**Product: pistol-grip tagging gun**

**Who needs it and why**
- Shop and warehouse staff fix price tags to garments with plastic T-bar fasteners, often hundreds in a run.
- They need a one-hand tool that sets one fastener with each squeeze.

**Volume**
- 200,000 a year.

**Must work with**
- Standard fasteners: T-bar 1.0 x 8.2 mm, neck 0.5 mm, in clips of 50 to 100 on a runner about 1.8 mm wide. Pitch varies by supplier from 1 to 2 mm. Cutting a neck takes about 10 N on the T-bar.
- The standard needle: 1.84 mm diameter, 33.6 mm long, bore 1.24 mm, with its own knife. Its plastic shank is 4 mm in diameter and 10.5 mm long, with a cross notch 7.3 mm from the front end. The point stands 17.7 mm ahead of the shank.

**Use**
- One fastener per squeeze, down to the last in the clip.
- The empty runner clears itself. A part-used clip can be taken out.
- Tags garments up to 10 mm thick.
- The needle is changed by hand, without tools.
- The needle is covered between uses, and the cover cannot be mislaid.

**Hand**
- Squeeze force no more than 40 N.
- No more than 80 mm from the front of the trigger to the back of the grip.
- The trigger returns by itself.

**Size and mass**
- Fits an apron pocket: at most 160 mm long with the needle covered, 150 mm high and 25 mm thick across the body, without a clip.
- At most 100 g.

**Abuse**
- A hard grip of 150 N must do no damage, either at the end of the squeeze or when a fastener jams.

**Environment**
- Indoors, at room temperature.

**Design reasoning**

Positions are x rearward and z up. The needle's axis is at z = 115.5.

### 1. What the rod must do
The rod waits behind the clip, pushes the lowest T-bar against the needle's knife, then drives it out at the point. The T-bars' channel ends at x = 20.8 and the needle's point is at -17.7. A tip that rests at 27 clears the clip by 6.2 mm. A stroke of 44 mm takes it to -17, just inside the point.

The hand gives much less. With the fingers 50 mm below the trigger's pivot, a 21 degree swing moves them 18 mm. The drive must multiply travel by 2.4 on average.

### 2. Multiplying 18 mm into 44 mm
- **One two-armed lever.** With 50 mm below the pivot it needs 120 mm above it. That is 170 mm, over the 150 mm height limit.
- **Rack and pinion.** It fits, but its ratio is constant, so the 10 N cut costs 24 N at the fingers.
- **Cranked lever driven by a roller in a slot (chosen).** The ratio grows through most of the squeeze. At the cut the rod moves 80 mm per radian of trigger, so 10 N costs 10 x 80 / 50 = 16 N. The ratio peaks at about 196 mm per radian, 35 mm into the stroke, and is 163 at the end.

The lever turns 53 degrees. On a fixed pivot its 51 mm upper arm would move at least 5 mm off a straight line, and the slide is only 5.9 mm high. So the lever hangs on an 18.2 mm idler link, which lets its middle pivot drop 12 mm while the tip follows straight rails.

### 3. Surviving a 150 N grip
At the end of the squeeze, pads on the trigger's rear edges meet a rib in each shell, 81 mm below the pivot. They share 150 x 50 / 81 = 93 N, about 13 MPa on each contact. The linkage stays out of this load path.

A jam does load the linkage. At the start of the stroke, 7,500 N·mm on the trigger gives 7,500 / 75 = 100 N along the rod. With the rail's reaction, 107 N acts across the lever's arm, 38 mm from its root. On a section of 11.6 x 3.6 mm that is about 50 MPa, against roughly 65 MPa yield for acetal.

The rod is 1.0 mm spring steel. When it meets the clip, 39 mm of it is free. Held at its tail, it buckles at about 130 N, against 94 N in a jam at the cut.

### 4. Bringing the trigger back
A compression spring on a guide rod pushes a swivel seat in the trigger. It is 7 mm outside, of 0.8 mm wire, and gives about 8 N at rest. It acts 56 mm from the pivot, so the rod is drawn back with 8 x 56 / 75 = 6 N before friction. The next T-bar drags on the rod with an estimated 3 N.

### 5. Feeding clips of any pitch
- **A sprung follower on the clip.** A clip of 100 at 2 mm pitch is 200 mm tall, so the follower's tower breaks the height limit.
- **A toothed wheel.** It suits one pitch only.
- **A reciprocating pawl (chosen).** Late in the squeeze the lever pushes a feed slide 6 mm forward. A wire link turns a cam about 44 degrees and lifts the pawl's tooth 5 mm, or 4 mm with play against it. Either is well over one pitch.

On release the feed spring presses the clip down until the next T-bar lands on the channel's floor. The floor ends the feed, not the tooth's travel, so the spare lift does not feed a second fastener.

An acetal catch hooks over the neck at the needle's axis, so the clip cannot rise with the tooth. At full squeeze the tooth has swung out of the necks, and a pull on the clip bends the catch away. The runner leaves down a chute to the chin.

### 6. Holding and covering the needle
The needle's shank sits in a 4.15 mm seat. A cross shaft bites 1 mm into its notch, and half a turn brings a relief round that frees it. The needle then stands about 19 mm out of the nose, with about 11 mm of bare stem between the shank's front end and the sloped opening.

The polypropylene cap grips the needle's stem. It hangs on a cord that the shells trap at the heel, in a 1.6 mm gap for 2 mm braid.

### 7. A body that assembles from one side
Two ABS shells part on the needle's plane. The right one carries the feed, chute, lock and nose block, so parts are laid into it. The left one closes over them. The trigger is 14 mm wide, and its stubs end 8.8 mm from the parting in shells 10.5 mm deep, so its pivot does not show outside.

### Making, at 200,000 a year
- **Shells:** moulded ABS, 2 mm walls, 1.3 mm ribs, 0.6 degrees of draft on ribs and 1.5 on the skin. The left draws straight; the right needs slides for the clip's inlet and the needle's seat.
- **Trigger:** moulded ABS, open at the rear for a deep slide.
- **Lever, link, roller, guide rod, seat, feed slide, catch, lock:** moulded acetal, which runs well on steel and, greased, on plastic. Gates and parting lines keep off running faces where they can.
- **Ejector slide:** acetal moulded over the rod's flattened tail.
- **Feed cam:** moulded nylon, with a flat parting.
- **Needle cap:** moulded polypropylene on a core pin.
- **Pawl:** stamped from 0.8 mm C45, hardened, tumbled and plated.
- **Rod and feed link:** cut and formed wire.
- **Springs:** coiled to order.
- **Knurled pins:** headed, rolled and plated; one 14 mm and two 7.4 mm long.
- **Bought:** needle with shank, four 2.6 x 10 screws, one 3 x 14 plain pin, cord.

### Assembly
1. Lay down the right shell. Add the feed spring, wire link and feed slide.
2. Put the pawl and its spring on the cam, grease them and set the cam in its socket. Press the catch on its pegs.
3. Thread the return spring on the guide rod, snap on the seat, and snap this set into the trigger.
4. Pin the link and the ejector slide to the lever. Put the roller in the slot and pin the lever into the trigger.
5. Grease pins and rails, lay this group in, and add the link's fixed pin.
6. Lay in the cord, close the left shell and drive four screws.
7. Snap in the lock, open. Insert the needle and turn the lock shut.
8. Fire test fasteners and fit the cap.

### Check against the brief
- **Length, height, thickness:** met; 137 mm capped, 131 mm and 21 mm, or 23 mm over the cap's cord tab, against limits of 160, 150 and 25 mm.
- **Mass:** met; about 80 g, where 100 g is allowed.
- **Reach:** met; 72 mm at the widest place, and no more than 80 mm is asked.
- **Garments to 10 mm:** met; about 11 mm of bare stem behind the opening.
- **Needle change and cover:** met by the half-turn lock and the tethered cap. The shank's fit is to be tried with the supplier's needles.
- **Squeeze of 40 N:** missed when dry, to be tested when greased. The peak comes at the end, from the springs: (24 x 37 + 6 x 142) / 50 = 35 N before friction. I estimate 38 N greased and 43 N dry, so a dry gun misses the target. Before release the return spring must climb less steeply from its 8 N at rest; its wire and coils have to be worked out together with the self-return, which has little to spare.
- **Self-return:** to be tested; the estimate at the weakest place is 4.3 N against up to 3.3 N of drag.
- **One fastener per squeeze, runner clearing, unloading:** the first is missed; all three are to be tested with clips of 50, 75 and 100, each down to its last fastener. I expect rare missed feeds at pitches near 1.4 to 1.5 mm, and others if the trigger snaps out of the fingers or the grease is gone. That falls short of one per squeeze, so before release the pawl's tooth and its path must be reworked until it draws down a neck at every pitch from 1 to 2 mm, in those two cases as well. This may make unloading harder.
- **150 N at the stop:** to be tested. The margin is small if one pad bears alone: 26 MPa, against roughly 40 MPa yield for ABS. If it crushes, the trigger's pads must be made wider.
- **150 N on a jam:** to be tested. The lever's arm and the plastic behind the rod's tail are the weak places. If the tail's end, 1.96 x 0.4 mm, took the 94 N alone, it would press with 120 MPa, over acetal's yield. The tail's shoulders add about 0.4 mm², which still leaves 80 MPa. Hammering the tail wider also thins it, so its end gains no area. Before release it must instead be bent into a hook that bears on more of the slide.
- **Indoors, at room temperature:** met; the ABS softens only near 90 °C.

Two trade-offs remain. The tooth lifts more than a pitch needs, which buys reserve for play and frees the clip for unloading. Play can also put the rod about 0.2 mm off the bore; its chamfered tip and the needle's flared mouth must take that up. The changes called for above are not yet in the model: it still has the present return spring, pawl tooth, tooth path and rod tail.

design.py (build123d, millimetres) builds the pieces and their assembly, and ends with product, the parts list, where each made piece names the folder of its shop programs. Its other words: bodies: what moves as one, the first standing still; joins: how the copies of a body hold; joints: a tree, each at 0 in the pose drawn; after: joints that move first; holds_by: the pair that keeps a setting, or hand, or load; stops: copies that meet at the end of a range; loops: pins that close a linkage; couples: gears, screws, belts and cables; followers: pushed along until they touch; springs: their two ends; cables: drawn only; order: each copy with the way it comes from, and how far; show: about six seconds of the product at work; stands: false if it is held, hung or bolted down; comes_out: pulls right out; along: threaded on before the wire is fixed; seat: steadied by a rider; limbs: a latch, tab or flap that bends as part of its piece; yearly: how many are made in a year; spec: the ratings, loads, sizes and flows of such a product. Part 1 of 2:

FILE: design.py
"""Pistol-grip tagging gun. The needle points to -x, the shells part at y = 0, and the trigger is at rest."""
from functools import cache
from math import atan2, cos, degrees, dist, radians, sin, tan

from build123d import *


# Shells. An outline is runs of (x, z, width of the edge's rounding); each run starts at a corner.
HALF, WALL, RIB, PLAY, FIT = 10.5, 2, 1.3, 0.2, 0.15
DRAFT, SKIN_DRAFT = 0.6, 1.5  # degrees, on ribs and on the outside
AXIS, NOSE = 115.5, 1.5  # height of the needle's axis, and the nose's face there
RIM = [[(NOSE, 117.5, 1.5)],
       [(6.8, 130, 1.5), (30, 130.7, 2.5), (55, 129.7, 2.5), (80, 127.2, 2.5)],
       [(106.5, 123, 2.5), (109, 118.5, 2.5)],
       [(111, 109, 2.5), (110.6, 106, 2.5)],
       [(108, 103.8, 2.5), (97, 100, 4), (87, 96.2, 6), (80.5, 92, 7), (78.3, 85.5, 7), (80, 78, 7), (87, 67, 7), (94.5, 53.5, 7),
        (100.5, 39.5, 7), (103.3, 26, 7), (101, 16, 6), (96, 9.5, 5), (89, 4.6, 3.5), (81, 1.5, 2.5)],
       [(73, 0.1, 2.5)],
       [(65.5, 4.5, 3), (64.6, 14, 8), (62.6, 22.5, 10), (60.3, 34, 10), (57.8, 47.5, 10), (56, 59, 10), (53, 68, 10), (49, 74.5, 9), (44, 79.5, 8),
        (38, 84, 6), (30.5, 88.2, 4), (23.5, 89.8, 2.5), (17.5, 88, 2), (13, 85, 2), (10, 84, 1.5)],
       [(5.8, 84.5, 1.5), (3.3, 100, 1.5)]]
NOSE_HALF, CREASE, NOSE_EDGE = 5.5, 15, 1.2  # the nose tapers forward from the crease
LEDGE, CHEEK, SCOOP = 113.7, 3, (23.5, 28.5)  # scoop for the filaments: its floor, its cheek's distance from the parting, its back at the foot and above the top
RAMP = 0.3  # slope of the scoop's cheek behind the clip slot
RECESS, RECESS_END = 7, 21  # for the lock's lever
NOTCH, NOTCH_D = (83.3, 7.6), 7
RELIEF, FLANK = 0.5, 0.45  # depth of the grooves, and width of their sloping flanks
GRIP_TOP, GRIP_PITCH, GRIP_WIDTH, GRIP_COUNT = 93.2, 4.15, 2.8, 21
GRIP_EDGE = [(39, 96), (53.5, 85), (65.5, 72.5), (75, 60), (83.8, 43), (88.6, 27), (87, 19), (81, 13), (72, 8.5)]
TAIL_FIRST, TAIL_SLOPE, TAIL_PITCH, TAIL_WIDTH, TAIL_COUNT = (82, 127), -8.5, 3.8, 2, 5  # notches on top of the tail
PANEL, PANEL_R, FRAME = [(39.5, 124.2), (37.3, 109.2), (83.8, 110.8), (83.8, 120.5)], 3.2, 1.4
WINDOW = (6.8, 9.6, 119, 126.8)  # over the lock: x from, x to, z from, z to
SCREWS = [((31, 124.3), 4.5), ((32.4, 101.3), 2), ((103.6, 113.4), 3.5), ((92.5, 16.5), 2)]  # place, and the head's seat from the parting
COUNTERBORE, SCREW_D, SCREW_L, PILOT, BOSS_D = 6, 2.6, 10, 1.95, 5.4
PEGS, PEG_D = [((8.3, 106), 4.5), ((45, 124), 7.5), ((74, 7), 7.5)], 2  # place, and the socket's depth; the first registers the shells at the needle
MOUTH = [(19, 80), (19, 95), (40, 95), (68, 68), (74, 12.2), (62, 5.7), (40, 5.7)]  # the trigger's opening

# The clip's way: for standard T-bars of 1.0 x 8.2. Necks of 0.5, a runner of 1.8 and a pitch of 1 to 2 are assumed
CLIP, SLOT, T_BAR, GAP, LIP_R = 16.5, 2, 8.6, 0.7, 0.8  # middle and width of the slot; length and half width of the T-bars' channel; rounding of the slot's lip
CHUTE, CHUTE_R = [(CLIP, 133), (CLIP, 100), (12, 80)], 60  # leads the spent runner out at the chin
OUTLET_W, OUTLET_DEPTH, OUTLET_TOP, OUTLET_DRAFT = 3.2, 8, 90, 3  # its mouth in the chin
# The catch hooks over the neck at the needle's axis, whatever the pitch. It stands on its foot, so a pull on the clip bends it away: it lets go at about 2 N, or 5 if rough
BARB, BARB_W, BARB_HOLD, BARB_RAMP = (CLIP + 0.4, AXIS + 0.55), 0.8, 18, 25  # its tip and width; slopes of its underside and of its lead-in
CATCH_X, CATCH_T, CATCH_Y, CATCH_W, CATCH_ROOT, CATCH_PEGS = 14.9, 1.6, 1.05, 1.8, 101, [(11, 98.5), (10, 93)]

# The bought needle, of the standard 1.84 x 33.6 type with a plastic shank; its lock and cap
NEEDLE_D, NEEDLE_L, NEEDLE_T, NEEDLE_CURL, POINT, LANCET = 1.84, 33.6, 0.3, 296, 15, 30
KNIFE, KNIFE_L, KNIFE_SPAN, VEE, BEVEL, SCARF = 15.9, 3.8, (-55, 35), (0.7, 0.8), 30, 1.2
SHANK_D, SHANK_END = 4, 10.5
LOCK, LOCK_D, LOCK_BOSS_D, LOCK_FACE, SPLIT = (7.3, AXIS + 2.7), 3.4, 6.8, CHEEK + 0.7, 1.2  # the lock bites 1 into the shank
LOCK_LEVER, LEVER_W, LEVER_T, HUB_R, PIP = 13, 4, 1.3, 2.4, 0.7  # the lever springs over a pip, which keeps it shut
PINCH = 0.04  # a side, where the cap's tapered ribs begin to grip the needle
CAP_X, CAP_L, CAP_R, CAP_TAB, CAP_TURN = -0.3, 25.3, 9, 11.5, 52
CORD_D, CORD = 2, [(2.5, 11, 83), (6, 11, 65), (16.5, 11, 41), (37, 11.5, 20.5), (60, 13, 10), (78, 13, 7.5)]  # the way the doubled cord hangs
CORD_GRIP = CORD_D - 0.4  # the shells pinch the cord, so that no slack works in toward the lever

# Trigger and drive. Pins, rails, cam and pawl get silicone grease; dry, at a friction of 0.4, the drive still starts and returns
TRIGGER_HALF, SWING, STUB_D, STUB_END = 7, 21, 4, 8.8
PIN_D, PIN_RUN, PRESS = 3, 3 + FIT, 0.03  # pins, their running holes, and how much tighter their seats are
LONG_PIN, SHORT_PIN, PIN_CHAMFER, KNURL_L = 14, 7.4, 0.3, 1.7  # a straight knurl at the left end, 3.2 over its crests, bites in the seat; it is drawn plain
PIVOT, TRIGGER_PIN = (23.5, 95), (43.5, 36)
TRIGGER_FRONT = [(22, 92.5, 1), (26.3, 88.5, 3), (29, 84.5, 5), (30.4, 78, 6), (30.1, 66, 6), (30, 54, 6), (30.8, 36, 6), (31.5, 18, 6), (30, 10.5, 6)]
TRIGGER_REAR = [(69.5, 18, 0.5), (66.5, 28, 0.5), (62.5, 46, 0.5), (60.2, 58, 0.5), (56.5, 70, 0.5), (51.5, 77.5, 0.5), (41, 86.5, 0.5), (31, 93, 0.5)]
TRIGGER = [TRIGGER_FRONT, [(27.3, 5.8, 5)], [(30.6, 0, 1.3), (46, 1.6, 0.8), (57, 4.6, 0.6)], [(69.5, 10, 0.5)], TRIGGER_REAR, [(25, 96.5, 0.5)]]
BUFFER = (69.6, 13)  # a square pad on each wall's rear edge meets the shell's stop
FLOOR_END = 46  # the trigger's floor ends here, to pass the lever's foot
KNEE, ANCHOR, SEAT, TIP = (58, 77), (75.5, 72), (66, 26), (92, AXIS)  # pivots
ARM, FORK, EYE = 1.8, 3.7, 3  # half widths of the lever's arm and fork; radius of the eyes
ROLLER_D, ROLLER_L, SLOT_L, SLOT_LEAN = 7, 10, 27, 6  # the trigger pin's roller, and the lever's slot that it runs up
ARM_ROOT = [(52, 86), (69.5, 84.5)]  # the lever is sized for a jam under 150 N of grip
SLIDE_L, SLIDE_HALF, STROKE = 12.5, 4, 44
ROD_D, ROD_TIP, ROD_TAIL, ROD_FLAT, ROD_CHAMFER = 1, 27, -8.5, 2, 0.2
COLLAR, SEAT_T, SEAT_END, GUIDE_D = 5.5, 3.8, 6.45, 3.4
GUIDE_NECK = 4.6  # between the guide rod's eye and collar; the root of the link's fork swings past it
SPRING_D, SPRING_WIRE, SPRING_L = 7, 0.8, dist(ANCHOR, SEAT) - COLLAR - SEAT_T / 2

# Feed. Late in the squeeze the lever pushes the feed slide 6 forward, of which play takes 1.6. The tooth is over the next neck after 2.8
# (3.2 at a pitch of 2), and at the end it has swung out of the necks: with the trigger held, the clip lifts out.
# The feed spring then draws the clip down, by whichever neck the tooth finds, until the next T-bar lands on the channel's floor.
CAM, CAM_R, POST_D, POST_END, CAM_Y, CAM_T, CAM_TAIL = (23, AXIS), 5.9, 2.4, 6.2, 0.8, 1.1, 8.6
PAWL_Y, PAWL_T, PAWL_HALF, PAWL_BACK, PAWL_GIVE, TOOTH, TOOTH_RAMP = 2, 0.8, 2.6, 3, 1.4, (-7.3, -0.45), 30
PAWL_SPRING_D, PAWL_SPRING_WIRE, PAWL_SPRING_L = 2.2, 0.2, CAM_TAIL - PAWL_BACK
FEED_Z, FEED_Y, FEED_T, FEED_W, FEED_TRAVEL, FEED_POST_D, TAB = AXIS - 7.2, 2.2, 2, 5, 6.8, 3.4, 1.6
CRANK, HOOK, FEED_POSTS = CAM[0] + 3.7, 44, (49.8, 99)  # the wire link's ends; the post that the lever pushes, and the one that is only a foot
FEED_SPRING_D, FEED_SPRING_WIRE, FEED_SPRING_L, FEED_SEAT = 4, 0.4, 15, (58, 6.3, FEED_Z)
WIRE_D, WIRE_R, WIRE_Y, WIRE_END, WIRE_CHAMFER = 1.4, 2.1, 6.4, -1.7, 0.3

CORNER = (Align.MIN, Align.MIN)
ROOT = HALF - 0.7  # ribs and bosses rise from inside the wall
TRACK = (TIP[0] - STROKE - SLIDE_L - 0.8, TIP[0] + EYE + 0.3)
CHANNEL = (CLIP - T_BAR / 2, CLIP + T_BAR / 2)
BED, FEED_BED = PAWL_Y + PAWL_T + 0.1, FEED_Y + FEED_T + 0.1  # what the pawl and the feed slide lie on
SLOT_PLACE = Pos(*TRIGGER_PIN) * Rot(Z=-SLOT_LEAN)  # in a sketch: y runs up the lever's slot
PAWL_WINDOW = (POST_D + PAWL_GIVE + 0.1, POST_D + 0.35)  # its ends are the pawl's stops; its sides stay clear of the cam's post
PAWL_OUTLINE = [(-5.6, -PAWL_HALF, 0.4), (PAWL_BACK, -PAWL_HALF, 0.4), (PAWL_BACK, -0.6, 0.2), (6.8, -0.6, 0.4), (6.8, 0.6, 0.4), (PAWL_BACK, 0.6, 0.2), (PAWL_BACK, PAWL_HALF, 0.4),
                (TOOTH[0] + (PAWL_HALF - TOOTH[1]) * tan(radians(TOOTH_RAMP)), PAWL_HALF, 0.6), (*TOOTH, 0.15), (-5.6, TOOTH[1], 0.3)]  # x, z, corner radius


def side(y):
    """A sketch plane in x and z at y; extrusions run to -y."""
    return Plane.XZ.offset(-y)


def at(point, y=0):
    return (point[0], y, point[1])


def toward(a, b):
    """A place at a whose x axis points to b."""
    return Pos(*at(a)) * Rot(Y=-degrees(atan2(b[1] - a[1], b[0] - a[0])))


def block(x0, x1, y0, y1, z0, z1):
    return Solid.make_box(x1 - x0, y1 - y0, z1 - z0, Plane((x0, y0, z0)))


def post(point, d, y0, y1, draft=DRAFT):
    """A round post along y, d across at its tip y1 and wider at y0."""
    plane = Plane(at(point, y0), z_dir=(0, y1 - y0, 0))
    return Solid.make_cone(d / 2 + abs(y1 - y0) * tan(radians(draft)), d / 2, abs(y1 - y0), plane) if draft else Solid.make_cylinder(d / 2, abs(y1 - y0), plane)


def lead_in(point, d, y, depth):
    """A countersink for a hole that opens at y and runs on to y + depth."""
    return post(point, d - 0.1, y - depth, y + depth, 45)


def pillow(runs, height, inset=0, flare=0):
    """An outline raised from y = 0 to a flat side at height, with rounded edges and draft; inset shrinks it all round, flare tilts its side."""
    rows = [row for run in runs for row in run]
    points = [Vector(x, 0, z) for x, z, _ in rows]
    normals = [(b - a).normalized().cross(Vector(0, -1, 0)) for a, b in zip(points, points[1:] + points[:1])]
    inward = [(m + n) / (1 + m.dot(n)) for m, n in zip(normals[-1:] + normals, normals)]
    inward = inward if inward[0].X > 0 else [-n for n in inward]  # an outline starts at its front, and runs either way round
    sections = []
    for s in (0, 0.2, 0.4, 0.6, 0.8, 1):
        y = (height - inset) * s * (1.92 - 0.92 * s)
        ring = [p + n * (inset + max(r - 0.6 * inset, 0.5) * s * s + tan(radians(SKIN_DRAFT)) * y) for p, n, (_, _, r) in zip(points, inward, rows)]
        ring = [Vector(p.X, y * (1 + flare * (p.X - rows[0][0])), p.Z) for p in ring]
        edges, first = [], 0
        for run in runs:
            span = [k % len(rows) for k in range(first, first + len(run) + 1)]
            steps = [sum((points[a] - points[b]).length for a, b in zip(span, span[1:k + 1])) for k in range(len(span))]
            edges.append(Edge.make_spline([ring[k] for k in span], parameters=steps))
            first += len(run)
        sections.append(Wire(edges))
    return Solid.make_loft(sections)


@cache
def shell_form(left, inset=0):
    """The solid shape of a shell, on the +y side, inset under its skin."""
    with BuildPart() as form:
        add(pillow(RIM, HALF, inset))
        with BuildSketch(Plane.XY.offset(80)):  # taper of the nose
            with Locations((0, -1.07 * inset)):
                Polygon((NOSE, NOSE_HALF), (2 * CREASE - NOSE, 2 * HALF - NOSE_HALF), (-5, 20), (-5, NOSE_HALF), align=None)
        extrude(amount=60, mode=Mode.SUBTRACT)
        if not inset:
            fillet(form.edges().filter_by(lambda e: e.center().X < 6 and e.center().Y > NOSE_HALF and e.length > 8), NOSE_EDGE)
        floor, back = (CHEEK - 1.15 * inset, SCOOP) if left else (RECESS - inset, (RECESS_END, RECESS_END))
        with BuildPart(mode=Mode.SUBTRACT):  # scoop or recess
            with BuildSketch(side(HALF + 0.5)) as scoop:
                Polygon((-5, LEDGE - inset), (back[0] + inset, LEDGE - inset), (back[1] + inset, 135), (-5, 135), align=None)
                fillet(scoop.vertices().sort_by_distance((back[0], LEDGE, 0))[0], 3 + inset)
            extrude(amount=HALF + 0.5 - floor, taper=2)
            if left:
                start = CLIP + SLOT / 2 + 1.65 * inset
                with BuildSketch(Plane.XY.offset(100)):
                    Polygon((start, floor), (start, floor - 1), (start + 20, floor - 1), (start + 20, floor + 20 * RAMP), align=None)
                extrude(amount=40, mode=Mode.SUBTRACT)
        with BuildSketch(side(HALF + 0.5)):  # notch at the heel
            with Locations(NOTCH):
                with Locations((1, -3)):
                    SlotCenterPoint((0, 0), (-1, 3), NOTCH_D + 2 * inset)
        extrude(amount=HALF + 1, taper=1.5, mode=Mode.SUBTRACT)
    return form.part


@cache
def mouth():
    with BuildPart() as opening:
        with BuildSketch(side(0)):
            Polygon(*MOUTH[::-1], align=None)
        extrude(amount=-TRIGGER_HALF - 0.3, taper=1)
    return opening.part


@cache
def grooves():
    """Grip grooves, notches on the tail and the frame of the label panel, all cut into the skin."""
    with BuildPart() as cutter:
        with BuildSketch(side(HALF + 1)):
            with BuildLine():
                Spline(*GRIP_EDGE)
                Polyline(GRIP_EDGE[-1], (40, GRIP_EDGE[-1][1]), (30, 86), (16.5, 91.5), (15, 96), GRIP_EDGE[0])
            make_face()
        extrude(amount=HALF + 1 - TRIGGER_HALF + 0.2)
        with BuildSketch(Plane.YZ):
            top, foot, deep = GRIP_WIDTH / 2, GRIP_WIDTH / 2 - FLANK, HALF - RELIEF - 0.05
            with Locations(*[(0, GRIP_TOP - k * GRIP_PITCH) for k in range(GRIP_COUNT)]):
                Polygon((6, 0.1 - foot), (deep, -foot), (HALF + 0.1, -top), (HALF + 0.1, top), (deep, foot), (6, foot - 0.1), align=None)
        extrude(amount=100, mode=Mode.INTERSECT)
        with BuildSketch(side(HALF + 1)):
            with Locations(*[Pos(*TAIL_FIRST) * Rot(Z=TAIL_SLOPE) * Pos(X=k * TAIL_PITCH) for k in range(TAIL_COUNT)]):
                Rectangle(TAIL_WIDTH, 4)
        extrude(amount=HALF + 2, taper=DRAFT)
        add(pillow(RIM, HALF, RELIEF), mode=Mode.SUBTRACT)
        with BuildSketch(side(HALF + 0.1)) as frame:
            Polygon(*PANEL, align=None)
            fillet(frame.vertices(), PANEL_R)
            offset(amount=-FRAME, mode=Mode.SUBTRACT)
        extrude(amount=RELIEF + 0.1, taper=30)
    return cutter.part


def channel():
    """The T-bars' upright channel."""
    with BuildPart() as room:
        with BuildSketch(Plane.XY.offset(AXIS + GAP)):
            with Locations((CLIP, 0)):
                Rectangle(T_BAR, 2 * GAP)
        extrude(amount=16, taper=-DRAFT)
    return room.part


def inlet(height=16):
    """In the right shell: the channel's front half, the room for the catch's head behind it, and the runner's groove."""
    front, rear, deep = CLIP - SLOT / 2 - 0.05, CLIP + SLOT / 2 + 0.05, RECESS - WALL
    with BuildPart() as room:
        with BuildSketch(Plane.XY.offset(AXIS + GAP)):
            Polygon((CHANNEL[0], -GAP), (rear, -GAP), (rear, deep), (front, deep), (front, BED), (CHANNEL[0], BED), align=None)
        extrude(amount=height, taper=-DRAFT)
    return room.part


def needle_seat(ahead=2):
    along = Plane((-ahead, 0, AXIS), z_dir=(1, 0, 0))
    return Solid.make_cylinder((SHANK_D + FIT) / 2, ahead + SHANK_END + 0.05, along) + Solid.make_cylinder(NEEDLE_D / 2 + PLAY, ahead + CHANNEL[0] + 0.1, along)


def chute(width):
    with BuildSketch() as strip:
        with BuildLine():
            FilletPolyline(*CHUTE, radius=CHUTE_R)
            offset(amount=width / 2)
        make_face()
    return strip.sketch


def outlets():
    """The runner's groove through the right shell, and the cord's way in at the heel."""
    with BuildPart() as ways:
        with BuildSketch(side(0)):
            add(chute(SLOT + 0.1))
        extrude(amount=WALL - RECESS, taper=DRAFT)
        with BuildSketch(side(0)):  # the mouth is as deep as the chute and a little wider, so that the runner's end meets no ledge
            add(chute(OUTLET_W))
            split(bisect_by=Plane.XZ.offset(-OUTLET_TOP))
        extrude(amount=-OUTLET_DEPTH, taper=OUTLET_DRAFT)
        add(block(NOTCH[0] - CORD_D - 0.1, NOTCH[0] + CORD_D + 0.1, 0, CORD_GRIP, NOTCH[1], NOTCH[1] + NOTCH_D))
    return ways.part


def half_shell(left, ribs, bosses):
    """What both shells share, on the +y side. ribs: (x0, x1, z0, z1, y of the top)."""
    rail = EYE + 0.1
    ribs = [(TRACK[0] - 1, TRACK[1] + 2, AXIS + rail, AXIS + rail + RIB, ARM + 0.3),  # the ejector slide's rails
            (TRACK[0] - 1, TRACK[1] + 2, AXIS - rail - RIB, AXIS - rail, ARM + 0.3),
            *[(x, x + RIB, AXIS + rail + 0.5, 131, ARM + 1) for x in range(53, 90, 11)],  # brace the upper rail against the top wall
            *[(TIP[0] - x, TIP[0] - x + RIB, FEED_Z - 3, AXIS - rail - 0.5, FEED_BED if not left else ARM + 0.6) for x in (-1, 4, 9)],  # and the lower one, where the slide stops the trigger
            (TRACK[0] - 1, TRACK[1] + 1, AXIS - RIB / 2, AXIS + RIB / 2, SLIDE_HALF + 0.15),
            (TRACK[0] - RIB, TRACK[0], AXIS - rail - RIB, AXIS + rail + RIB, 0),  # the track's ends
            (TRACK[1] - 0.05, TRACK[1] + 7, AXIS - RIB / 2, AXIS + RIB / 2, ARM + 0.3),
            (9.5, CHANNEL[0], LEDGE - 3, AXIS + 1, 0), *ribs]  # wall behind the needle's shank
    with BuildPart() as inside:
        for x0, x1, z0, z1, top in ribs:
            with BuildSketch(side(ROOT)):
                with Locations((x0, z0)):
                    Rectangle(x1 - x0, z1 - z0, align=CORNER)
            extrude(amount=ROOT - top, taper=DRAFT)
        with BuildSketch(side(ROOT)):  # the squeezed trigger's stop
            with Locations(Pos(*PIVOT) * Rot(Z=SWING) * Pos(BUFFER[0] - PIVOT[0], BUFFER[1] - PIVOT[1])):
                Rectangle(12, 2.4, align=CORNER)
        extrude(amount=ROOT - FORK - 0.7, taper=DRAFT)
        add([post(PIVOT, STUB_D + 3.2, ROOT, TRIGGER_HALF + PLAY), post(ANCHOR, PIN_D + 3, ROOT, FORK + PLAY), *bosses])
        add(block(-5, 120, 0, 12, -5, 140) - shell_form(left, WALL / 2), mode=Mode.SUBTRACT)
    with BuildPart() as shell:
        add(shell_form(left))
        add(shell_form(left, WALL), mode=Mode.SUBTRACT)
        add(mouth(), mode=Mode.SUBTRACT)
        add(inside.part)
        add([post(PIVOT, STUB_D + PLAY, 0, STUB_END + PLAY, 0), post(ANCHOR, PIN_RUN, 0, LONG_PIN / 2 + PLAY, 0), channel(), needle_seat()], mode=Mode.SUBTRACT)
        add([lead_in(PIVOT, STUB_D + PLAY, TRIGGER_HALF + PLAY, 0.4), lead_in(ANCHOR, PIN_RUN, FORK + PLAY, 0.6)], mode=Mode.SUBTRACT)
        add(Solid.make_cylinder(ROD_D / 2 + 0.1, 3, Plane((TRACK[0] - 2, 0, AXIS), z_dir=(1, 0, 0))), mode=Mode.SUBTRACT)
    return shell.part

@cache
def make_left_shell():
    floor = AXIS - ROD_D / 2 - 0.1
    ribs = [(0, CHANNEL[0] - 1, LEDGE - 2.5, AXIS, 0),  # bed of the needle
            (CHANNEL[0] - 1, CHANNEL[1] + 1, floor - RIB, floor + 0.1, -0.25),  # floor of the T-bars' channel
            (CHANNEL[1], CHANNEL[1] + RIB, AXIS, 129, 0),
            (SCOOP[1] - 1, SCOOP[1] + 3, 127, 130, SCREWS[0][1] - WALL),  # ties the top boss to the walls
            (CHANNEL[1], ROD_TIP + 2, floor - RIB, AXIS + 1.9, -ROD_D / 2),  # guides the rod and holds the cam down
            (CAM[0] + 2.4, ROD_TIP + 1.5, floor - 1, AXIS + 1.6, 0.1 - CAM_Y),
            (CAM[0] - 4, FEED_POSTS[1] + 1, FEED_Z - RIB / 2, FEED_Z + RIB / 2, ARM + 0.3)]  # holds the feed slide and its link down
    bosses = [post(p, COUNTERBORE + 2.4, ROOT, seat - WALL) for p, seat in SCREWS]
    bosses += [post(p, PEG_D, ROOT, -3) + post(p, PEG_D - 1, -3, -3.5, 45) for p, _ in PEGS]
    bosses.append(post([(a + b) / 2 for a, b in zip(*CATCH_PEGS)], PEG_D, ROOT, 0.1 - CATCH_Y))  # keeps the catch on its pegs
    with BuildPart() as shell:
        add(half_shell(True, ribs, bosses))
        for place, seat in SCREWS:
            add([post(place, COUNTERBORE - 0.2, HALF + 1, seat, 0.8), post(place, SCREW_D + PLAY, seat + 1, -1, 0), lead_in(place, COUNTERBORE - 0.2, HALF, -0.4)], mode=Mode.SUBTRACT)
        add(block(-5, CLIP + SLOT / 2, -1, HALF, floor, 135), mode=Mode.SUBTRACT)  # the filaments' slots, and room for the nose block
        with BuildSketch(Plane.XY.offset(floor)):  # the clip slot's rounded lip
            with Locations((CLIP + SLOT / 2 + LIP_R - 0.02, CHEEK + RAMP * LIP_R - LIP_R)):
                Polygon((-2, 0.1), (0, 0.1), (-1, 3), (-2, 3), align=None)
                Circle(LIP_R, mode=Mode.SUBTRACT)
        extrude(amount=20, mode=Mode.SUBTRACT)
        add(block(CHANNEL[0], ROD_TIP + 3, -1, ROD_D / 2 + 0.1, floor, 2 * AXIS - floor), mode=Mode.SUBTRACT)  # the rod's groove
        add(grooves(), mode=Mode.SUBTRACT)
    return shell.part.mirror(Plane.XZ)


@cache
def make_right_shell():
    front, lower, pocket = CLIP - SLOT / 2, FEED_Z - FEED_W / 2 - 0.1, FEED_SEAT[0] + FEED_SPRING_L + 0.1
    ahead, behind, wire = HOOK - FEED_W / 2 - FEED_TRAVEL, FEED_POSTS[1] + FEED_W / 2, WIRE_Y + WIRE_D / 2 + 0.1
    ribs = [(0, CLIP + 2.5, AXIS + GAP - 0.1, 131, 0),  # nose block
            (0, CHANNEL[0] - 1, AXIS - 0.6, AXIS + 1, 0),  # backs the needle's shank, under the lock
            (CHANNEL[1], CHANNEL[1] + RIB, AXIS + CAM_R + 0.6, 129, 0),
            (CLIP + SLOT / 2 + 0.5, CAM[0], AXIS - RIB / 2, AXIS + RIB / 2, BED),  # bed of the pawl
            (CAM[0] - RIB / 2, CAM[0] + RIB / 2, AXIS - 4.5, AXIS + 4.5, BED),
            (ahead - 1, TRACK[1], lower - RIB, lower, ARM + 0.3),  # the feed slide's track
            (HOOK + 0.5, FEED_SEAT[0] - 0.5, FEED_Z - RIB / 2, FEED_Z + RIB / 2, FEED_BED),
            (pocket + 3.5, behind + 1, FEED_Z - RIB / 2, FEED_Z + RIB / 2, FEED_BED),
            (FEED_SEAT[0] - RIB, FEED_SEAT[0], lower - 0.5, AXIS - EYE - 0.5, FEED_BED),  # the feed spring's seat
            (pocket, pocket + RIB, lower - 0.5, FEED_Z - TAB / 2 - PLAY, FEED_BED),  # two cheeks hold it compressed until the slide's tab drops in between them
            (pocket, pocket + RIB, FEED_Z + TAB / 2 + PLAY, AXIS - EYE - 0.5, FEED_BED),
            (behind - 0.05, behind + RIB, lower - 4, AXIS - EYE - 0.5, ARM + 0.3),  # the feed slide's stops
            (ahead - RIB, ahead + 0.05, lower - 3, FEED_Z - 1.1, ARM + 0.3),
            (CAM[0] - 3, HOOK, FEED_Z - RIB / 2, FEED_Z + RIB / 2, wire),  # under the wire link
            (HOOK - 0.8, HOOK + 1.8, lower - 0.5, AXIS - EYE - 0.5, FEED_BED)]  # notched, it keeps the link upright for the slide
    bosses = [post(p, BOSS_D, ROOT, WALL - seat) for p, seat in SCREWS] + [post(p, PEG_D + 2.2, ROOT, 0) for p, _ in PEGS]
    back = CATCH_Y + CATCH_W
    bosses += [post(p, PEG_D + 1, ROOT, back) + post(p, PEG_D + 2 * PRESS, back, back - 1.5, 0) for p in CATCH_PEGS]
    with BuildPart() as walls:  # of the runner's chute
        with BuildSketch(side(ROOT)):
            add(chute(SLOT + PLAY + 2 * RIB))
            add(chute(SLOT + PLAY), mode=Mode.SUBTRACT)
        extrude(amount=ROOT - GAP, taper=DRAFT)
        with BuildSketch(side(BED)):  # the catch lies over the front one
            with Locations((-2, 0)):
                add(chute(4))
        extrude(amount=BED, mode=Mode.SUBTRACT)
    with BuildPart() as shell:
        add(half_shell(False, ribs, [*bosses, walls.part, post(CAM, POST_D + 2.4, ROOT, BED)]))
        with BuildPart():  # the nose block reaches over the parting and carries the lock
            add([shell_form(True).mirror(Plane.XZ), post(LOCK, LOCK_BOSS_D, 0.5 - CHEEK, -LOCK_FACE, 10)])
            add(block(-5, front, -HALF, 1, AXIS + GAP, 135), mode=Mode.INTERSECT)
        add([block(CLIP, CHANNEL[1], 0, BED, FEED_Z - 3.5, AXIS + CAM_R + 0.6), block(CHANNEL[0], CLIP, 0, BED, AXIS, AXIS + GAP)], mode=Mode.SUBTRACT)  # room for pawl, cam and catch
        add(block(HOOK - 2, HOOK + WIRE_D / 2 + PLAY, 0, wire, FEED_Z - (WIRE_D + PLAY) / 2, FEED_Z + (WIRE_D + PLAY) / 2), mode=Mode.SUBTRACT)
        add(block(LOCK[0] - 1, LOCK[0] + 1, -LOCK_FACE, 0, AXIS, LOCK[1]), mode=Mode.SUBTRACT)  # the lock's bore opens into the filaments' slot
        add(outlets(), mode=Mode.SUBTRACT)
        with BuildSketch(side(-CHEEK)):  # window that cores out the block
            with Locations((WINDOW[0], WINDOW[2])):
                Rectangle(WINDOW[1] - WINDOW[0], WINDOW[3] - WINDOW[2], align=CORNER)
            with Locations(LOCK):
                Circle(3.6, mode=Mode.SUBTRACT)
        extrude(amount=-CHEEK - RECESS + WALL, taper=DRAFT, mode=Mode.SUBTRACT)
        with BuildSketch(side(RECESS + 2)):  # the lock's lever lies on this rib at both ends of its turn
            with Locations((NOSE + 0.7, LOCK[1] - LEVER_W / 2 - 0.05 - RIB)):
                Rectangle(2 * (LOCK[0] - NOSE - 0.7), RIB, align=CORNER)
            with Locations(LOCK):
                Circle(HUB_R + PLAY, mode=Mode.SUBTRACT)
        extrude(amount=3.8, taper=-DRAFT)
        add(post((LOCK[0] + LOCK_LEVER - 1.3, LOCK[1] + LEVER_W / 2 + 1), 0.8, RECESS - 0.1, RECESS + PIP, 40))
        add([inlet(), needle_seat(), post(LOCK, LOCK_D + FIT, HALF, -LOCK_FACE - 0.1), post(CAM, POST_D + FIT, 0, POST_END + PLAY, 0)], mode=Mode.SUBTRACT)
        add([post(p, PILOT, -seat, SCREW_L - seat + 0.7) for p, seat in SCREWS] + [post(p, PEG_D + FIT / 2, -1, depth) for p, depth in PEGS], mode=Mode.SUBTRACT)
        add(grooves(), mode=Mode.SUBTRACT)
    return shell.part


@cache
def trigger_core():
    """The room in the trigger, open to the rear."""
    with BuildPart() as core:
        runs = [[(23.2, 100, 1)], [(23.4, 92.5, 1), *TRIGGER_FRONT[1:]], [(29, 1.2, 2.5)], [(FLOOR_END - 2, 1, 1)], [(FLOOR_END - 1, -8, 1)], [(90, -9, 1)], [(90, 104, 1)], [(23, 104, 1)]]
        add(pillow(runs, TRIGGER_HALF, WALL, 0.002))
        with BuildSketch(Plane.XY.offset(SEAT[1])):  # a sloping groove leads the swivel seat's stub to its hole, and leaves 0.5 to snap over
            with Locations((SEAT[0], SEAT_END)):
                Polygon((0.5, -3), (30, -3), (30, 0.3), (3.6, -0.2), (0.5, -0.7), align=None)
        extrude(amount=PIN_D / 2 + PLAY, both=True)
        mirror(about=Plane.XZ)
    return core.part


@cache
def make_trigger():
    with BuildPart() as trigger:
        add(pillow(TRIGGER, TRIGGER_HALF))
        add([post(PIVOT, STUB_D + 0.4, 0, TRIGGER_HALF - 0.05), post(SEAT, PIN_D + 4.2, 0, TRIGGER_HALF - 0.05)])  # hub and ear
        add([post(PIVOT, STUB_D, TRIGGER_HALF - 1, STUB_END, 0), block(BUFFER[0] - 2, BUFFER[0], 0, TRIGGER_HALF - 0.05, BUFFER[1] - 1.5, BUFFER[1] + 4)])
        mirror(about=Plane.XZ)
        add([trigger_core(), post(TRIGGER_PIN, PIN_D - PRESS, -HALF, HALF, 0), post(SEAT, PIN_D + PLAY, -HALF, HALF, 0)], mode=Mode.SUBTRACT)
    return trigger.part


def by_slot(*points):
    """Places in x and z, from how far they lie behind the lever's slot and up it."""
    return [tuple((SLOT_PLACE * Pos(p)).position)[:2] for p in points]


def lever_core():
    """The room between the lever's cheeks."""
    web = -ROLLER_D / 2 - 0.7
    with BuildPart() as core:
        with BuildSketch(side(0)):
            Polygon(*by_slot((web, SLOT_L + 2.5), (web, -12)), (80, 24), (80, ARM_ROOT[1][1] - 1.5), (ARM_ROOT[0][0] + 1.5, ARM_ROOT[1][1] - 2), align=None)
        extrude(amount=FORK, both=True)
        with BuildSketch():
            Polygon((35, -1.7), (81, -2.15), (81, 2.15), (35, 1.7), align=None)
        extrude(amount=100, mode=Mode.INTERSECT)
    return core.part


def make_lever():
    (front, rear), (top, toe, heel, crook) = ARM_ROOT, by_slot((-6.4, SLOT_L + 3), (-6.4, -7), (8, -7), (8.5, SLOT_L - 5))
    with BuildPart() as lever:
        with BuildSketch(side(0)) as fork:
            Polygon(top, toe, heel, crook, rear, (rear[0] + 0.5, front[1]), front, align=None)
            for corner, radius in ((crook, 25), (top, 8), (toe, 6), (heel, 7.5)):
                fillet(fork.vertices().sort_by_distance((*corner, 0))[0], radius)
        extrude(amount=FORK, both=True, taper=DRAFT)
        with BuildSketch(side(0)):
            with BuildLine():
                Line((front[0] + 0.3, front[1] - 0.5), (rear[0] - 0.3, rear[1] + 0.3))
                CenterArc(TIP, EYE, -60, 200)
            make_hull()
        extrude(amount=ARM, both=True)
        with BuildSketch(side(0)):
            with Locations(SLOT_PLACE * Pos(Y=SLOT_L / 2 - 0.25)):
                SlotCenterToCenter(SLOT_L + 1.5, ROLLER_D + PLAY, rotation=90)
            with Locations(KNEE):
                Circle((PIN_D - PRESS) / 2)
            with Locations(TIP):
                Circle(PIN_RUN / 2)
        extrude(amount=FORK, both=True, mode=Mode.SUBTRACT)
        add(lever_core(), mode=Mode.SUBTRACT)
    return lever.part


def make_roller():
    r, bore, end = ROLLER_D / 2, PIN_RUN / 2, ROLLER_L / 2
    with BuildPart() as roller:
        with BuildSketch(Plane.XZ):  # drafted from its middle, where it is parted
            Polygon((bore, -end), (r - 0.03, -end), (r + 0.03, 0), (r - 0.03, end), (bore, end), align=None)
        revolve(axis=Axis.Z)
        chamfer(roller.edges().filter_by(GeomType.CIRCLE).filter_by(lambda e: abs(e.center().Z) > 1), PIN_CHAMFER)
    return roller.part


def make_link():
    length, tongue = dist(KNEE, ANCHOR), 1.7
    with BuildPart() as link:
        with BuildSketch():
            Polygon((-EYE, 0), (length - 3.6, 0), (length - 3.6, tongue), (length + EYE, tongue), (length + EYE, FORK), (length - 4.6, FORK), (length - 5.5, tongue), (-EYE, tongue), align=None)
            mirror(about=Plane.XZ)
        extrude(amount=EYE, both=True)
        with BuildSketch(side(0)):
            with Locations((length / 2, 0)):
                SlotCenterToCenter(length, 2 * EYE - 0.1)
            with Locations((0, 0), (length, 0)):
                Circle(PIN_RUN / 2, mode=Mode.SUBTRACT)
        extrude(amount=FORK, both=True, mode=Mode.INTERSECT)
    return link.part


def make_guide_rod():
    r, shoulder = GUIDE_D / 2, dist(ANCHOR, SEAT) + SEAT_T / 2 + 1.5
    end = shoulder + 2
    with BuildPart() as guide:
        with BuildSketch():
            Polygon((COLLAR - 1.2, 0), (end, 0), (end, r - 0.1), (shoulder + 0.4, r + 0.6), (shoulder, r + 0.6), (shoulder, r), (COLLAR, r), (COLLAR, SPRING_D / 2), (COLLAR - 1.2, SPRING_D / 2), align=None)
        revolve(axis=Axis.X)
        with BuildSketch(side(0)):  # its split, barbed end snaps through the seat, and keeps that and the spring on the rod
            with Locations((end, 0)):
                SlotOverall(20, 1.5)
        extrude(amount=GUIDE_D, both=True, mode=Mode.SUBTRACT)
        add([block(shoulder, end, y, y + 2, -3, 3) for y in (-3.1, 1.1)], mode=Mode.SUBTRACT)
        with BuildSketch(side(0)):  # eye
            Circle(EYE)
            Rectangle(COLLAR - 0.5, GUIDE_NECK, align=(Align.MIN, Align.CENTER))
            Circle(PIN_RUN / 2, mode=Mode.SUBTRACT)
        extrude(amount=1.5, both=True)
        with BuildSketch(side(0)):  # fins centre the spring
            Polygon((COLLAR, -2.5), (COLLAR + 17, -2.5), (COLLAR + 20, -1), (COLLAR + 20, 1), (COLLAR + 17, 2.5), (COLLAR, 2.5), align=None)
        extrude(amount=0.6, both=True)
    return guide.part


def make_seat():
    with BuildPart() as seat:
        with BuildSketch(Plane.YZ):
            RectangleRounded(2 * (TRIGGER_HALF - WALL) + 0.4, SPRING_D, 1.5)
        extrude(amount=SEAT_T / 2, both=True)
        add(post((0, 0), PIN_D, -SEAT_END, SEAT_END, 0))
        chamfer(seat.edges().filter_by(lambda e: abs(e.center().Y) > SEAT_END - 0.1), PIN_CHAMFER)
        Cylinder((GUIDE_D + PLAY) / 2, SEAT_T, rotation=(0, 90, 0), mode=Mode.SUBTRACT)
    return seat.part


def make_spring(d, wire, length):
    with BuildPart() as spring:
        with BuildSketch():
            Circle(d / 2)
            Circle(d / 2 - wire, mode=Mode.SUBTRACT)
        extrude(amount=length)
    return spring.part


def make_rod():  # about the slide's pin
    neck = ROD_TAIL - ROD_FLAT - 1.2 * ROD_D
    with BuildPart() as rod:
        with BuildSketch(Plane.YZ.offset(neck)):
            Circle(ROD_D / 2)
        extrude(amount=ROD_TIP - TIP[0] - neck)
        chamfer(rod.edges().sort_by(Axis.X)[0], ROD_CHAMFER)  # leads it past the knife and into the needle
        with BuildSketch(Plane.YZ.offset(neck)):
            Circle(ROD_D / 2)
        with BuildSketch(Plane.YZ.offset(ROD_TAIL - ROD_FLAT)) as flat:  # the hammered tail keys it in the slide
            Rectangle(1.96 * ROD_D, 0.4 * ROD_D)
        loft()
        extrude(flat.sketch, amount=ROD_FLAT)
    return rod.part


def make_slide():
    with BuildPart() as slide:
        with BuildSketch(side(0)):
            with Locations((-SLIDE_L, -EYE + 0.05)):
                RectangleRounded(SLIDE_L + EYE + 0.2, 2 * EYE - 0.1, 0.5, align=CORNER)
            Circle((PIN_D - PRESS) / 2, mode=Mode.SUBTRACT)
        extrude(amount=SLIDE_HALF, both=True)
        gap = ARM + PLAY
        add([block(ROD_TAIL + 1.5, 5, -gap, gap, -5, 5), block(-20, 0, -gap, gap, 1.4, 5), block(-20, 0, -gap, gap, -5, -1.4), make_rod()], mode=Mode.SUBTRACT)
    return slide.part


def make_feed_slide():  # about its hook
    with BuildPart() as bar:
        with BuildSketch(side(FEED_Y + FEED_T)):
            with Locations(((FEED_POSTS[1] - HOOK) / 2, 0)):
                RectangleRounded(FEED_POSTS[1] - HOOK + FEED_W, FEED_W, 0.8)
            Circle((WIRE_D + FIT) / 2, mode=Mode.SUBTRACT)
        extrude(amount=FEED_T)
        add(lead_in((0, 0), WIRE_D + FIT, FEED_Y + FEED_T, -0.4), mode=Mode.SUBTRACT)
        with BuildSketch(side(FEED_Y + FEED_T)):  # tab for the feed spring
            with Locations((FEED_SEAT[0] + FEED_SPRING_L - HOOK, 0)):
                Rectangle(3, TAB, align=(Align.MIN, Align.CENTER))
        extrude(amount=-FEED_SPRING_D - 0.1, taper=DRAFT)
        chamfer(bar.edges().group_by(Axis.Y)[-1].sort_by(Axis.X)[0], 0.3)
        add([post((x - HOOK, 0), FEED_POST_D, FEED_Y, -ARM - 0.1) for x in FEED_POSTS])
    return bar.part


def make_feed_link():  # about the feed slide's hook
    with BuildPart() as wire:
        with BuildLine():
            FilletPolyline((0, WIRE_END), (0, WIRE_Y), (CRANK - HOOK, WIRE_Y), (CRANK - HOOK, WIRE_END), radius=WIRE_R)
        with BuildSketch(side(WIRE_END)):
            Circle(WIRE_D / 2)
        sweep()
        chamfer(wire.edges().group_by(Axis.Y)[0], WIRE_CHAMFER)
    return wire.part


def make_cam():
    (x, z), back = (CRANK - CAM[0], FEED_Z - AXIS), CAM_Y + CAM_T
    crank, inner, outer = Rot(Z=degrees(atan2(z, x))), -z - 0.1, dist((x, z), (0, 0)) + 0.1
    with BuildPart() as cam:
        with BuildSketch(side(back)):
            Circle(CAM_R)
            RectangleRounded(CAM_TAIL + 1.2, 2 * PAWL_HALF, 1, align=(Align.MIN, Align.CENTER))
            with Locations(crank):
                SlotCenterPoint((outer / 2, 0), (outer, 0), 4.6)
                SlotCenterPoint(((inner + outer) / 2, 0), (outer, 0), WIRE_D + FIT, mode=Mode.SUBTRACT)  # radial slot for the wire link
            with Locations((PAWL_BACK - 0.3, 0)):  # window for the spring
                Rectangle(PAWL_SPRING_L + 0.3, PAWL_SPRING_D + 0.2, align=(Align.MIN, Align.CENTER), mode=Mode.SUBTRACT)
        extrude(amount=CAM_T)
        with BuildSketch(side(back)):  # lugs that flank the pawl, forward to its tooth
            Rectangle(2 * CAM_R, 2 * PAWL_HALF + FIT + 2)
            Rectangle(2 * CAM_R, 2 * PAWL_HALF + FIT, mode=Mode.SUBTRACT)
            Circle(CAM_R, mode=Mode.INTERSECT)
        extrude(amount=back - PAWL_Y - PAWL_T)
        add(block(CAM_TAIL, CAM_TAIL + 1.2, back, back + 1.6, -1.4, 1.4))  # the spring's seat
        add(post((0, 0), POST_D, back, POST_END, 0))  # turns in the shell, and keeps the sprung pawl on the cam before that
        add(post((0, 0), 3, CAM_Y, ROD_D / 2 + 0.1, 45))  # closes the rod's groove just behind the clip
    return cam.part


def make_pawl():
    with BuildPart() as pawl:
        with BuildSketch() as plate:
            Polygon(*[p[:2] for p in PAWL_OUTLINE], align=None)
            for x, y, r in PAWL_OUTLINE:
                fillet(plate.vertices().sort_by_distance((x, y, 0))[0], r)
            with Locations((-PAWL_GIVE / 2, 0)):
                SlotOverall(*PAWL_WINDOW, mode=Mode.SUBTRACT)
        extrude(amount=PAWL_T)
    return pawl.part


def make_catch():
    (x, z), front, rise = BARB, CATCH_X - CATCH_T, 1.8
    under, foot = z - 0.7 * tan(radians(BARB_HOLD)), CATCH_PEGS[1]
    with BuildPart() as catch:
        with BuildSketch(side(CATCH_Y)) as blade:
            Polygon((CATCH_X, z + rise), (front, z + rise), (front, CATCH_ROOT), (foot[0] - 1.5, CATCH_ROOT), (foot[0] - 2.3, foot[1] - 2.3), (foot[0] + 2.3, foot[1] - 2.3), (CATCH_X, CATCH_ROOT - 2), align=None)
            fillet(blade.vertices().filter_by(lambda v: v.Y < z), 1.2)
            with Locations(*CATCH_PEGS):
                Circle(PEG_D / 2, mode=Mode.SUBTRACT)
        extrude(amount=-CATCH_W)
        with BuildSketch(side(CATCH_Y)) as barb:  # between the knife and the pawl
            Polygon((CATCH_X, under), (x - 0.7, under), BARB, (x - rise * tan(radians(BARB_RAMP)), z + rise), (CATCH_X, z + rise), align=None)
            fillet(barb.vertices().sort_by(Axis.X)[-1], 0.1)
        extrude(amount=-BARB_W)
    return catch.part

@cache
def make_needle():  # the slot faces +z
    r, tip, heel, bore = NEEDLE_D / 2, KNIFE - NEEDLE_L, KNIFE - KNIFE_L, NEEDLE_D / 2 - NEEDLE_T
    with BuildPart() as needle:
        with BuildSketch(Plane.XZ.rotated((-NEEDLE_CURL / 2, 0, 0))):  # the stem: drawn in at the point, flared at the mouth
            Polygon((tip, -bore), (tip + 3, -r), (heel, -r), (heel, 0.07 - r), (heel - 0.6, -bore), align=None)
        revolve(axis=Axis.X, revolution_arc=NEEDLE_CURL)
        with BuildSketch(Plane.XZ.rotated((KNIFE_SPAN[0], 0, 0))):  # the knife
            with Locations((heel - 1, -r)):
                Rectangle(KNIFE_L + 1, NEEDLE_T, align=CORNER)
        revolve(axis=Axis.X, revolution_arc=KNIFE_SPAN[1] - KNIFE_SPAN[0])
        with BuildSketch(Plane.XZ):  # a scarf leads the filament into the slot
            Polygon((heel, -bore / 2), (heel, r), (heel - 1.3 * SCARF, r), align=None)
        extrude(amount=r, both=True, mode=Mode.SUBTRACT)
        for depth in (0, 0.4):  # the knife's V, bevelled outside
            with BuildSketch(Plane.XY.offset(-bore - depth)):
                root = KNIFE - VEE[0] - depth / tan(radians(BEVEL)) / sin(atan2(VEE[1] / 2, VEE[0]))
                Polygon((root, 0), (root + 3 * VEE[0], -1.5 * VEE[1]), (root + 3 * VEE[0], 1.5 * VEE[1]), align=None)
        loft(mode=Mode.SUBTRACT)
        with BuildSketch(Plane.XY.offset(-bore)):
            Polygon((KNIFE - VEE[0], 0), (KNIFE, -VEE[1] / 2), (KNIFE, VEE[1] / 2), align=None)
        extrude(amount=bore, mode=Mode.SUBTRACT)
        for way in (-1, 1):  # the point's two facets
            split(bisect_by=Plane((tip, 0, -bore - 0.02), z_dir=Vector(-sin(radians(POINT)), 0, cos(radians(POINT))).rotate(Axis.Z, LANCET * way)), keep=Keep.BOTTOM)
    return needle.part


def make_shank():
    r, lip = NEEDLE_D / 2, NEEDLE_D / 2 * sin(radians(NEEDLE_CURL / 2))
    with BuildPart() as shank:
        with BuildSketch():
            Polygon((0, r), (SHANK_END, r), (SHANK_END, SHANK_D / 2 - 0.3), (SHANK_END - 0.3, SHANK_D / 2), (NOSE - 0.7, SHANK_D / 2), (0, 1.6), align=None)
        revolve(axis=Axis.X)
        add(block(0, SHANK_END, -lip, lip, 0, SHANK_D), mode=Mode.SUBTRACT)  # slot for the filament
        with Locations((LOCK[0], LOCK[1] - AXIS)):  # the lock's notch
            Cylinder((LOCK_D + FIT) / 2, 2 * SHANK_D, mode=Mode.SUBTRACT)
    return shank.part


def make_lock():
    r, neck = LOCK_D / 2, -LOCK_FACE - 0.1
    barb = r + FIT / 2 + 0.3
    with BuildPart() as lock:
        with BuildSketch():
            Polygon((0, neck - 1.2), (r - 0.3, neck - 1.2), (barb, neck - 0.3), (barb, neck), (0, neck), align=None)
        revolve(axis=Axis.Y)
        add(block(-2 * r, 2 * r, -HALF, 0, -0.6, 0.6), mode=Mode.INTERSECT)  # two barbs
        add(post((0, 0), LOCK_D, neck - 1.2, RECESS + 1, 0))
        with BuildSketch(side(RECESS + 0.1)):  # lever
            Circle(HUB_R)
            RectangleRounded(LOCK_LEVER, LEVER_W, 1, align=(Align.MIN, Align.CENTER))
        extrude(amount=-LEVER_T)
        add(post((LOCK_LEVER - LEVER_W / 2, 0), LEVER_W - 1, RECESS + 1, HALF - 0.3, 0))  # its knob
        with BuildSketch():  # the split that springs the barbs ends short of the needle's axis, so that the shank bears on the solid shaft
            with Locations((0, -0.5)):
                RectangleRounded(SPLIT, HALF, 0.5, align=(Align.CENTER, Align.MAX))
        extrude(amount=LOCK_D, both=True, mode=Mode.SUBTRACT)
        with Locations((0, 0, LOCK[1] - AXIS)):  # relief that frees the needle
            Cylinder(SHANK_D / 2 + 0.25, 2 * LOCK_D, rotation=(0, 90, 0), mode=Mode.SUBTRACT)
    return lock.part


def make_cap():  # the flange's back is at x = 0
    grip, depth = NEEDLE_D / 2 - PINCH, CAP_L - 4
    with BuildPart() as cap:
        with BuildSketch() as section:
            with BuildLine():
                Polyline((2.3 - CAP_L, 2.3), (-5, 3), (-1.3, CAP_R), (0, CAP_R), (0, CAP_R - 1.2), (-3.4, 2.2), (-3.6, 1.45), (-depth, 1.2), (-depth, 0), (-CAP_L, 0))
                RadiusArc((-CAP_L, 0), (2.3 - CAP_L, 2.3), 2.3)
            make_face()
            fillet(section.vertices().sort_by_distance((-5, 3, 0))[0], 1.5)
        revolve(axis=Axis.X)
        with BuildSketch(*[Plane.XY.rotated((90 * k + 45 - CAP_TURN, 0, 0)) for k in range(4)]):  # four crush ribs grip 7 of the needle's round stem behind its point
            Polygon((-3.6, 1.6), (-depth - 0.5, 1.6), (-depth - 0.5, grip - 0.15), (-4.6, grip), align=None)
        extrude(amount=0.2, both=True)
        with BuildSketch(Plane.YZ):  # tab for the cord
            with Locations((0, -CAP_TAB)):
                Circle(3)
                with Locations((0, 2)):
                    Rectangle(6, 4)
                Circle(1.8, mode=Mode.SUBTRACT)
        extrude(amount=-1.3)
    return cap.part


def make_pin(length):
    with BuildPart() as pin:
        Cylinder(PIN_D / 2, length, align=(Align.CENTER, Align.CENTER, Align.MIN))
        chamfer(pin.edges().filter_by(GeomType.CIRCLE), PIN_CHAMFER)
    return pin.part


def make_screw():  # pan head, for plastics
    with BuildPart() as screw:
        with BuildSketch(Plane.XZ):
            Polygon((0, -SCREW_L), (0.25, -SCREW_L), (SCREW_D / 2, 2 - SCREW_L), (SCREW_D / 2, 0), (2.45, 0), (2.45, 1.25), (1.65, 2.15), (0, 2.15), align=None)
        revolve(axis=Axis.Z)
        with BuildSketch(Plane.XY.offset(2.15)):  # cross recess
            Rectangle(2.6, 0.6)
            Rectangle(0.6, 2.6)
        extrude(amount=-1.2, mode=Mode.SUBTRACT)
    return screw.part


def cord_strand(way):
    """One half of the cord: from its hitch round the cap's tab, behind the trigger and through the heel, to the back of the screw boss."""
    tab, heel = Pos(CAP_X, 0, AXIS) * Rot(X=CAP_TURN) * Pos(-0.65, 0, -CAP_TAB), SCREWS[-1][0]
    hitch = [((-4.2, 0, -1.5), (0, way, 0)), ((-1.2, 3.7 * way, -1.6), (1, 0, 0)), ((1.7, 2.3 * way, -0.6), (0, -way, 0.4)), ((-0.4, 0.85 * way, 0), (-1, 0, 0))]
    through = [["cap", (tab * Pos(p)).position, (Rot(X=CAP_TURN) * Pos(d)).position] for p, d in hitch]
    hang = [Vector(p) for p in [(-2.5, 9.5, 103), *CORD]]
    for k, p in enumerate(hang):
        along = (hang[min(k + 1, len(CORD))] - hang[max(k - 1, 0)]).normalized()
        through.append(["frame" if k else "cap", p + along.cross(Vector(0.6, 0.8, 0)) * way * 0.45 * CORD_D, along])
    x, y, r = NOTCH[0] + way * CORD_D / 2, CORD_GRIP / 2, (BOSS_D + CORD_D) / 2
    return through + [["frame", [x, 8, NOTCH[1]], [0, -1, 0]], ["frame", [x, y, NOTCH[1] + 4.5], [0.4, 0, 1]],
                      ["frame", [heel[0] - 0.6 * r, y, heel[1] - 0.8 * way * r], [0.8, 0, -0.6 * way]], ["frame", [heel[0], y, heel[1] - way * r], [1, 0, 0]],
                      ["frame", [heel[0] + r, y, heel[1]], [0, 0, way]]]


def across(point, y):
    """A place at a point, with its z axis to -y."""
    return Pos(*at(point, y)) * Rot(X=90)


if __name__ == "__main__":
    screw, short_pin = make_screw(), make_pin(SHORT_PIN)
    assembly = Compound(children=[
        Pos() * make_right_shell(),  # Right shell-1
        Pos() * make_left_shell(),  # Left shell-1
        *[across(place, -seat) * screw for place, seat in SCREWS],  # Screw
        Pos() * make_trigger(),  # Trigger-1
        across(TRIGGER_PIN, LONG_PIN / 2) * make_pin(LONG_PIN),  # Long pin-1
        across(ANCHOR, LONG_PIN / 2) * make_pin(LONG_PIN),  # Anchor pin-1
        *[across(place, SHORT_PIN / 2) * short_pin for place in (KNEE, TIP)],  # Short pin
        Pos() * make_lever(),  # Drive lever-1
        across(TRIGGER_PIN, 0) * make_roller(),  # Roller-1
        toward(KNEE, ANCHOR) * make_link(),  # Idler link-1
        toward(ANCHOR, SEAT) * make_guide_rod(),  # Guide rod-1
        toward(SEAT, ANCHOR) * make_seat(),  # Swivel seat-1
        toward(ANCHOR, SEAT) * Pos(X=COLLAR) * Rot(Y=90) * make_spring(SPRING_D, SPRING_WIRE, SPRING_L),  # Return spring-1
        Pos(*at(TIP)) * make_slide(),  # Ejector slide-1
        Pos(*at(TIP)) * make_rod(),  # Ejector rod-1
        Pos(HOOK, 0, FEED_Z) * make_feed_slide(),  # Feed slide-1
        Pos(HOOK, 0, FEED_Z) * make_feed_link(),  # Feed link-1
        Pos(FEED_SEAT) * Rot(Y=90) * make_spring(FEED_SPRING_D, FEED_SPRING_WIRE, FEED_SPRING_L),  # Feed spring-1
        Pos(*at(CAM)) * make_cam(),  # Feed cam-1
        across(CAM, PAWL_Y + PAWL_T) * make_pawl(),  # Feed pawl-1
        Pos(CAM[0] + PAWL_BACK, PAWL_Y + PAWL_T / 2, AXIS) * Rot(Y=90) * make_spring(PAWL_SPRING_D, PAWL_SPRING_WIRE, PAWL_SPRING_L),  # Pawl spring-1
        Pos() * make_catch(),  # Clip catch-1
        across((0, AXIS), 0) * make_needle(),  # Needle-1
        across((0, AXIS), 0) * make_shank(),  # Needle shank-1
        Pos(*at(LOCK)) * make_lock(),  # Needle lock-1
        Pos(CAP_X, 0, AXIS) * Rot(X=CAP_TURN) * make_cap(),  # Needle cap-1
    ])

TEAL, WHITE, ACETAL = "#087f86 plastic", "#f4f4f0 plastic", "acetal (POM)"
MADE = {"Right shell": ("ABS", TEAL), "Left shell": ("ABS", TEAL), "Trigger": ("ABS", WHITE), "Drive lever": (ACETAL, WHITE), "Idler link": (ACETAL, WHITE),
        "Guide rod": (ACETAL, WHITE), "Swivel seat": (ACETAL, WHITE), "Ejector slide": (ACETAL, WHITE), "Feed slide": (ACETAL, WHITE), "Needle lock": (ACETAL, WHITE),
        "Roller": (ACETAL, WHITE), "Clip catch": (ACETAL, WHITE), "Feed cam": ("PA6", "dark grey plastic"), "Needle cap": ("PP", "#dfe3ea plastic"),  # the cap is translucent
        "Ejector rod": ("spring steel", "steel"), "Feed link": ("stainless steel 304", "stainless steel"),
        "Feed pawl": ("steel C45", "nickel"), "Return spring": ("spring steel", "steel"), "Pawl spring": ("spring steel", "steel"), "Feed spring": ("spring steel", "steel"),
        "Long pin": ("cold-heading steel C10C", "nickel"), "Short pin": ("cold-heading steel C10C", "nickel")}
NEEDLE = f"standard tagging needle {NEEDLE_D} x {NEEDLE_L}, with knife and plastic shank"
CAM_RATIO = 7.35  # degrees for each mm of the feed slide
LEFT, DOWN_GUIDE = [0, -1, 0], (Vector(at(SEAT)) - Vector(at(ANCHOR))).normalized()
product = {
    "name": "Tagging gun", "yearly": 200000,
    "pieces": {**{name: {"folder": name.lower().replace(" ", "_"), "material": material, "finish": finish} for name, (material, finish) in MADE.items()},
               "Screw": {"bought": "TAPPING 2.6x10"}, "Anchor pin": {"bought": "ISO2338 3x14"},
               "Needle": {"bought": NEEDLE, "material": "stainless steel 420", "finish": "stainless steel"}, "Needle shank": {"bought": NEEDLE, "material": "PA6", "finish": WHITE}},
    "bodies": {"frame": ["Right shell-1", "Left shell-1", "Clip catch-1"], "trigger": ["Trigger-1", "Long pin-1"], "roller": ["Roller-1"], "link": ["Idler link-1"], "lever": ["Drive lever-1", "Short pin-1"],
               "ejector": ["Ejector slide-1", "Ejector rod-1", "Short pin-2"], "guide": ["Guide rod-1", "Return spring-1"], "seat": ["Swivel seat-1"],
               "feed slide": ["Feed slide-1", "Feed link-1"],  # the link is loosely hooked in and shut in by the shells; it may rock by a degree
               "cam": ["Feed cam-1", "Pawl spring-1"], "pawl": ["Feed pawl-1"],
               "lock": ["Needle lock-1"], "needle": ["Needle-1", "Needle shank-1"], "cap": ["Needle cap-1"]},
    "joins": [["Long pin-1", "Trigger-1", "press"], ["Short pin-1", "Drive lever-1", "press"], ["Short pin-2", "Ejector slide-1", "press"],
              ["Ejector slide-1", "Ejector rod-1", "overmould"], ["Clip catch-1", "Right shell-1", "press"],
              ["Needle lock-1", "Right shell-1", "snap"], ["Swivel seat-1", "Trigger-1", "snap"], ["Swivel seat-1", "Guide rod-1", "snap"]],
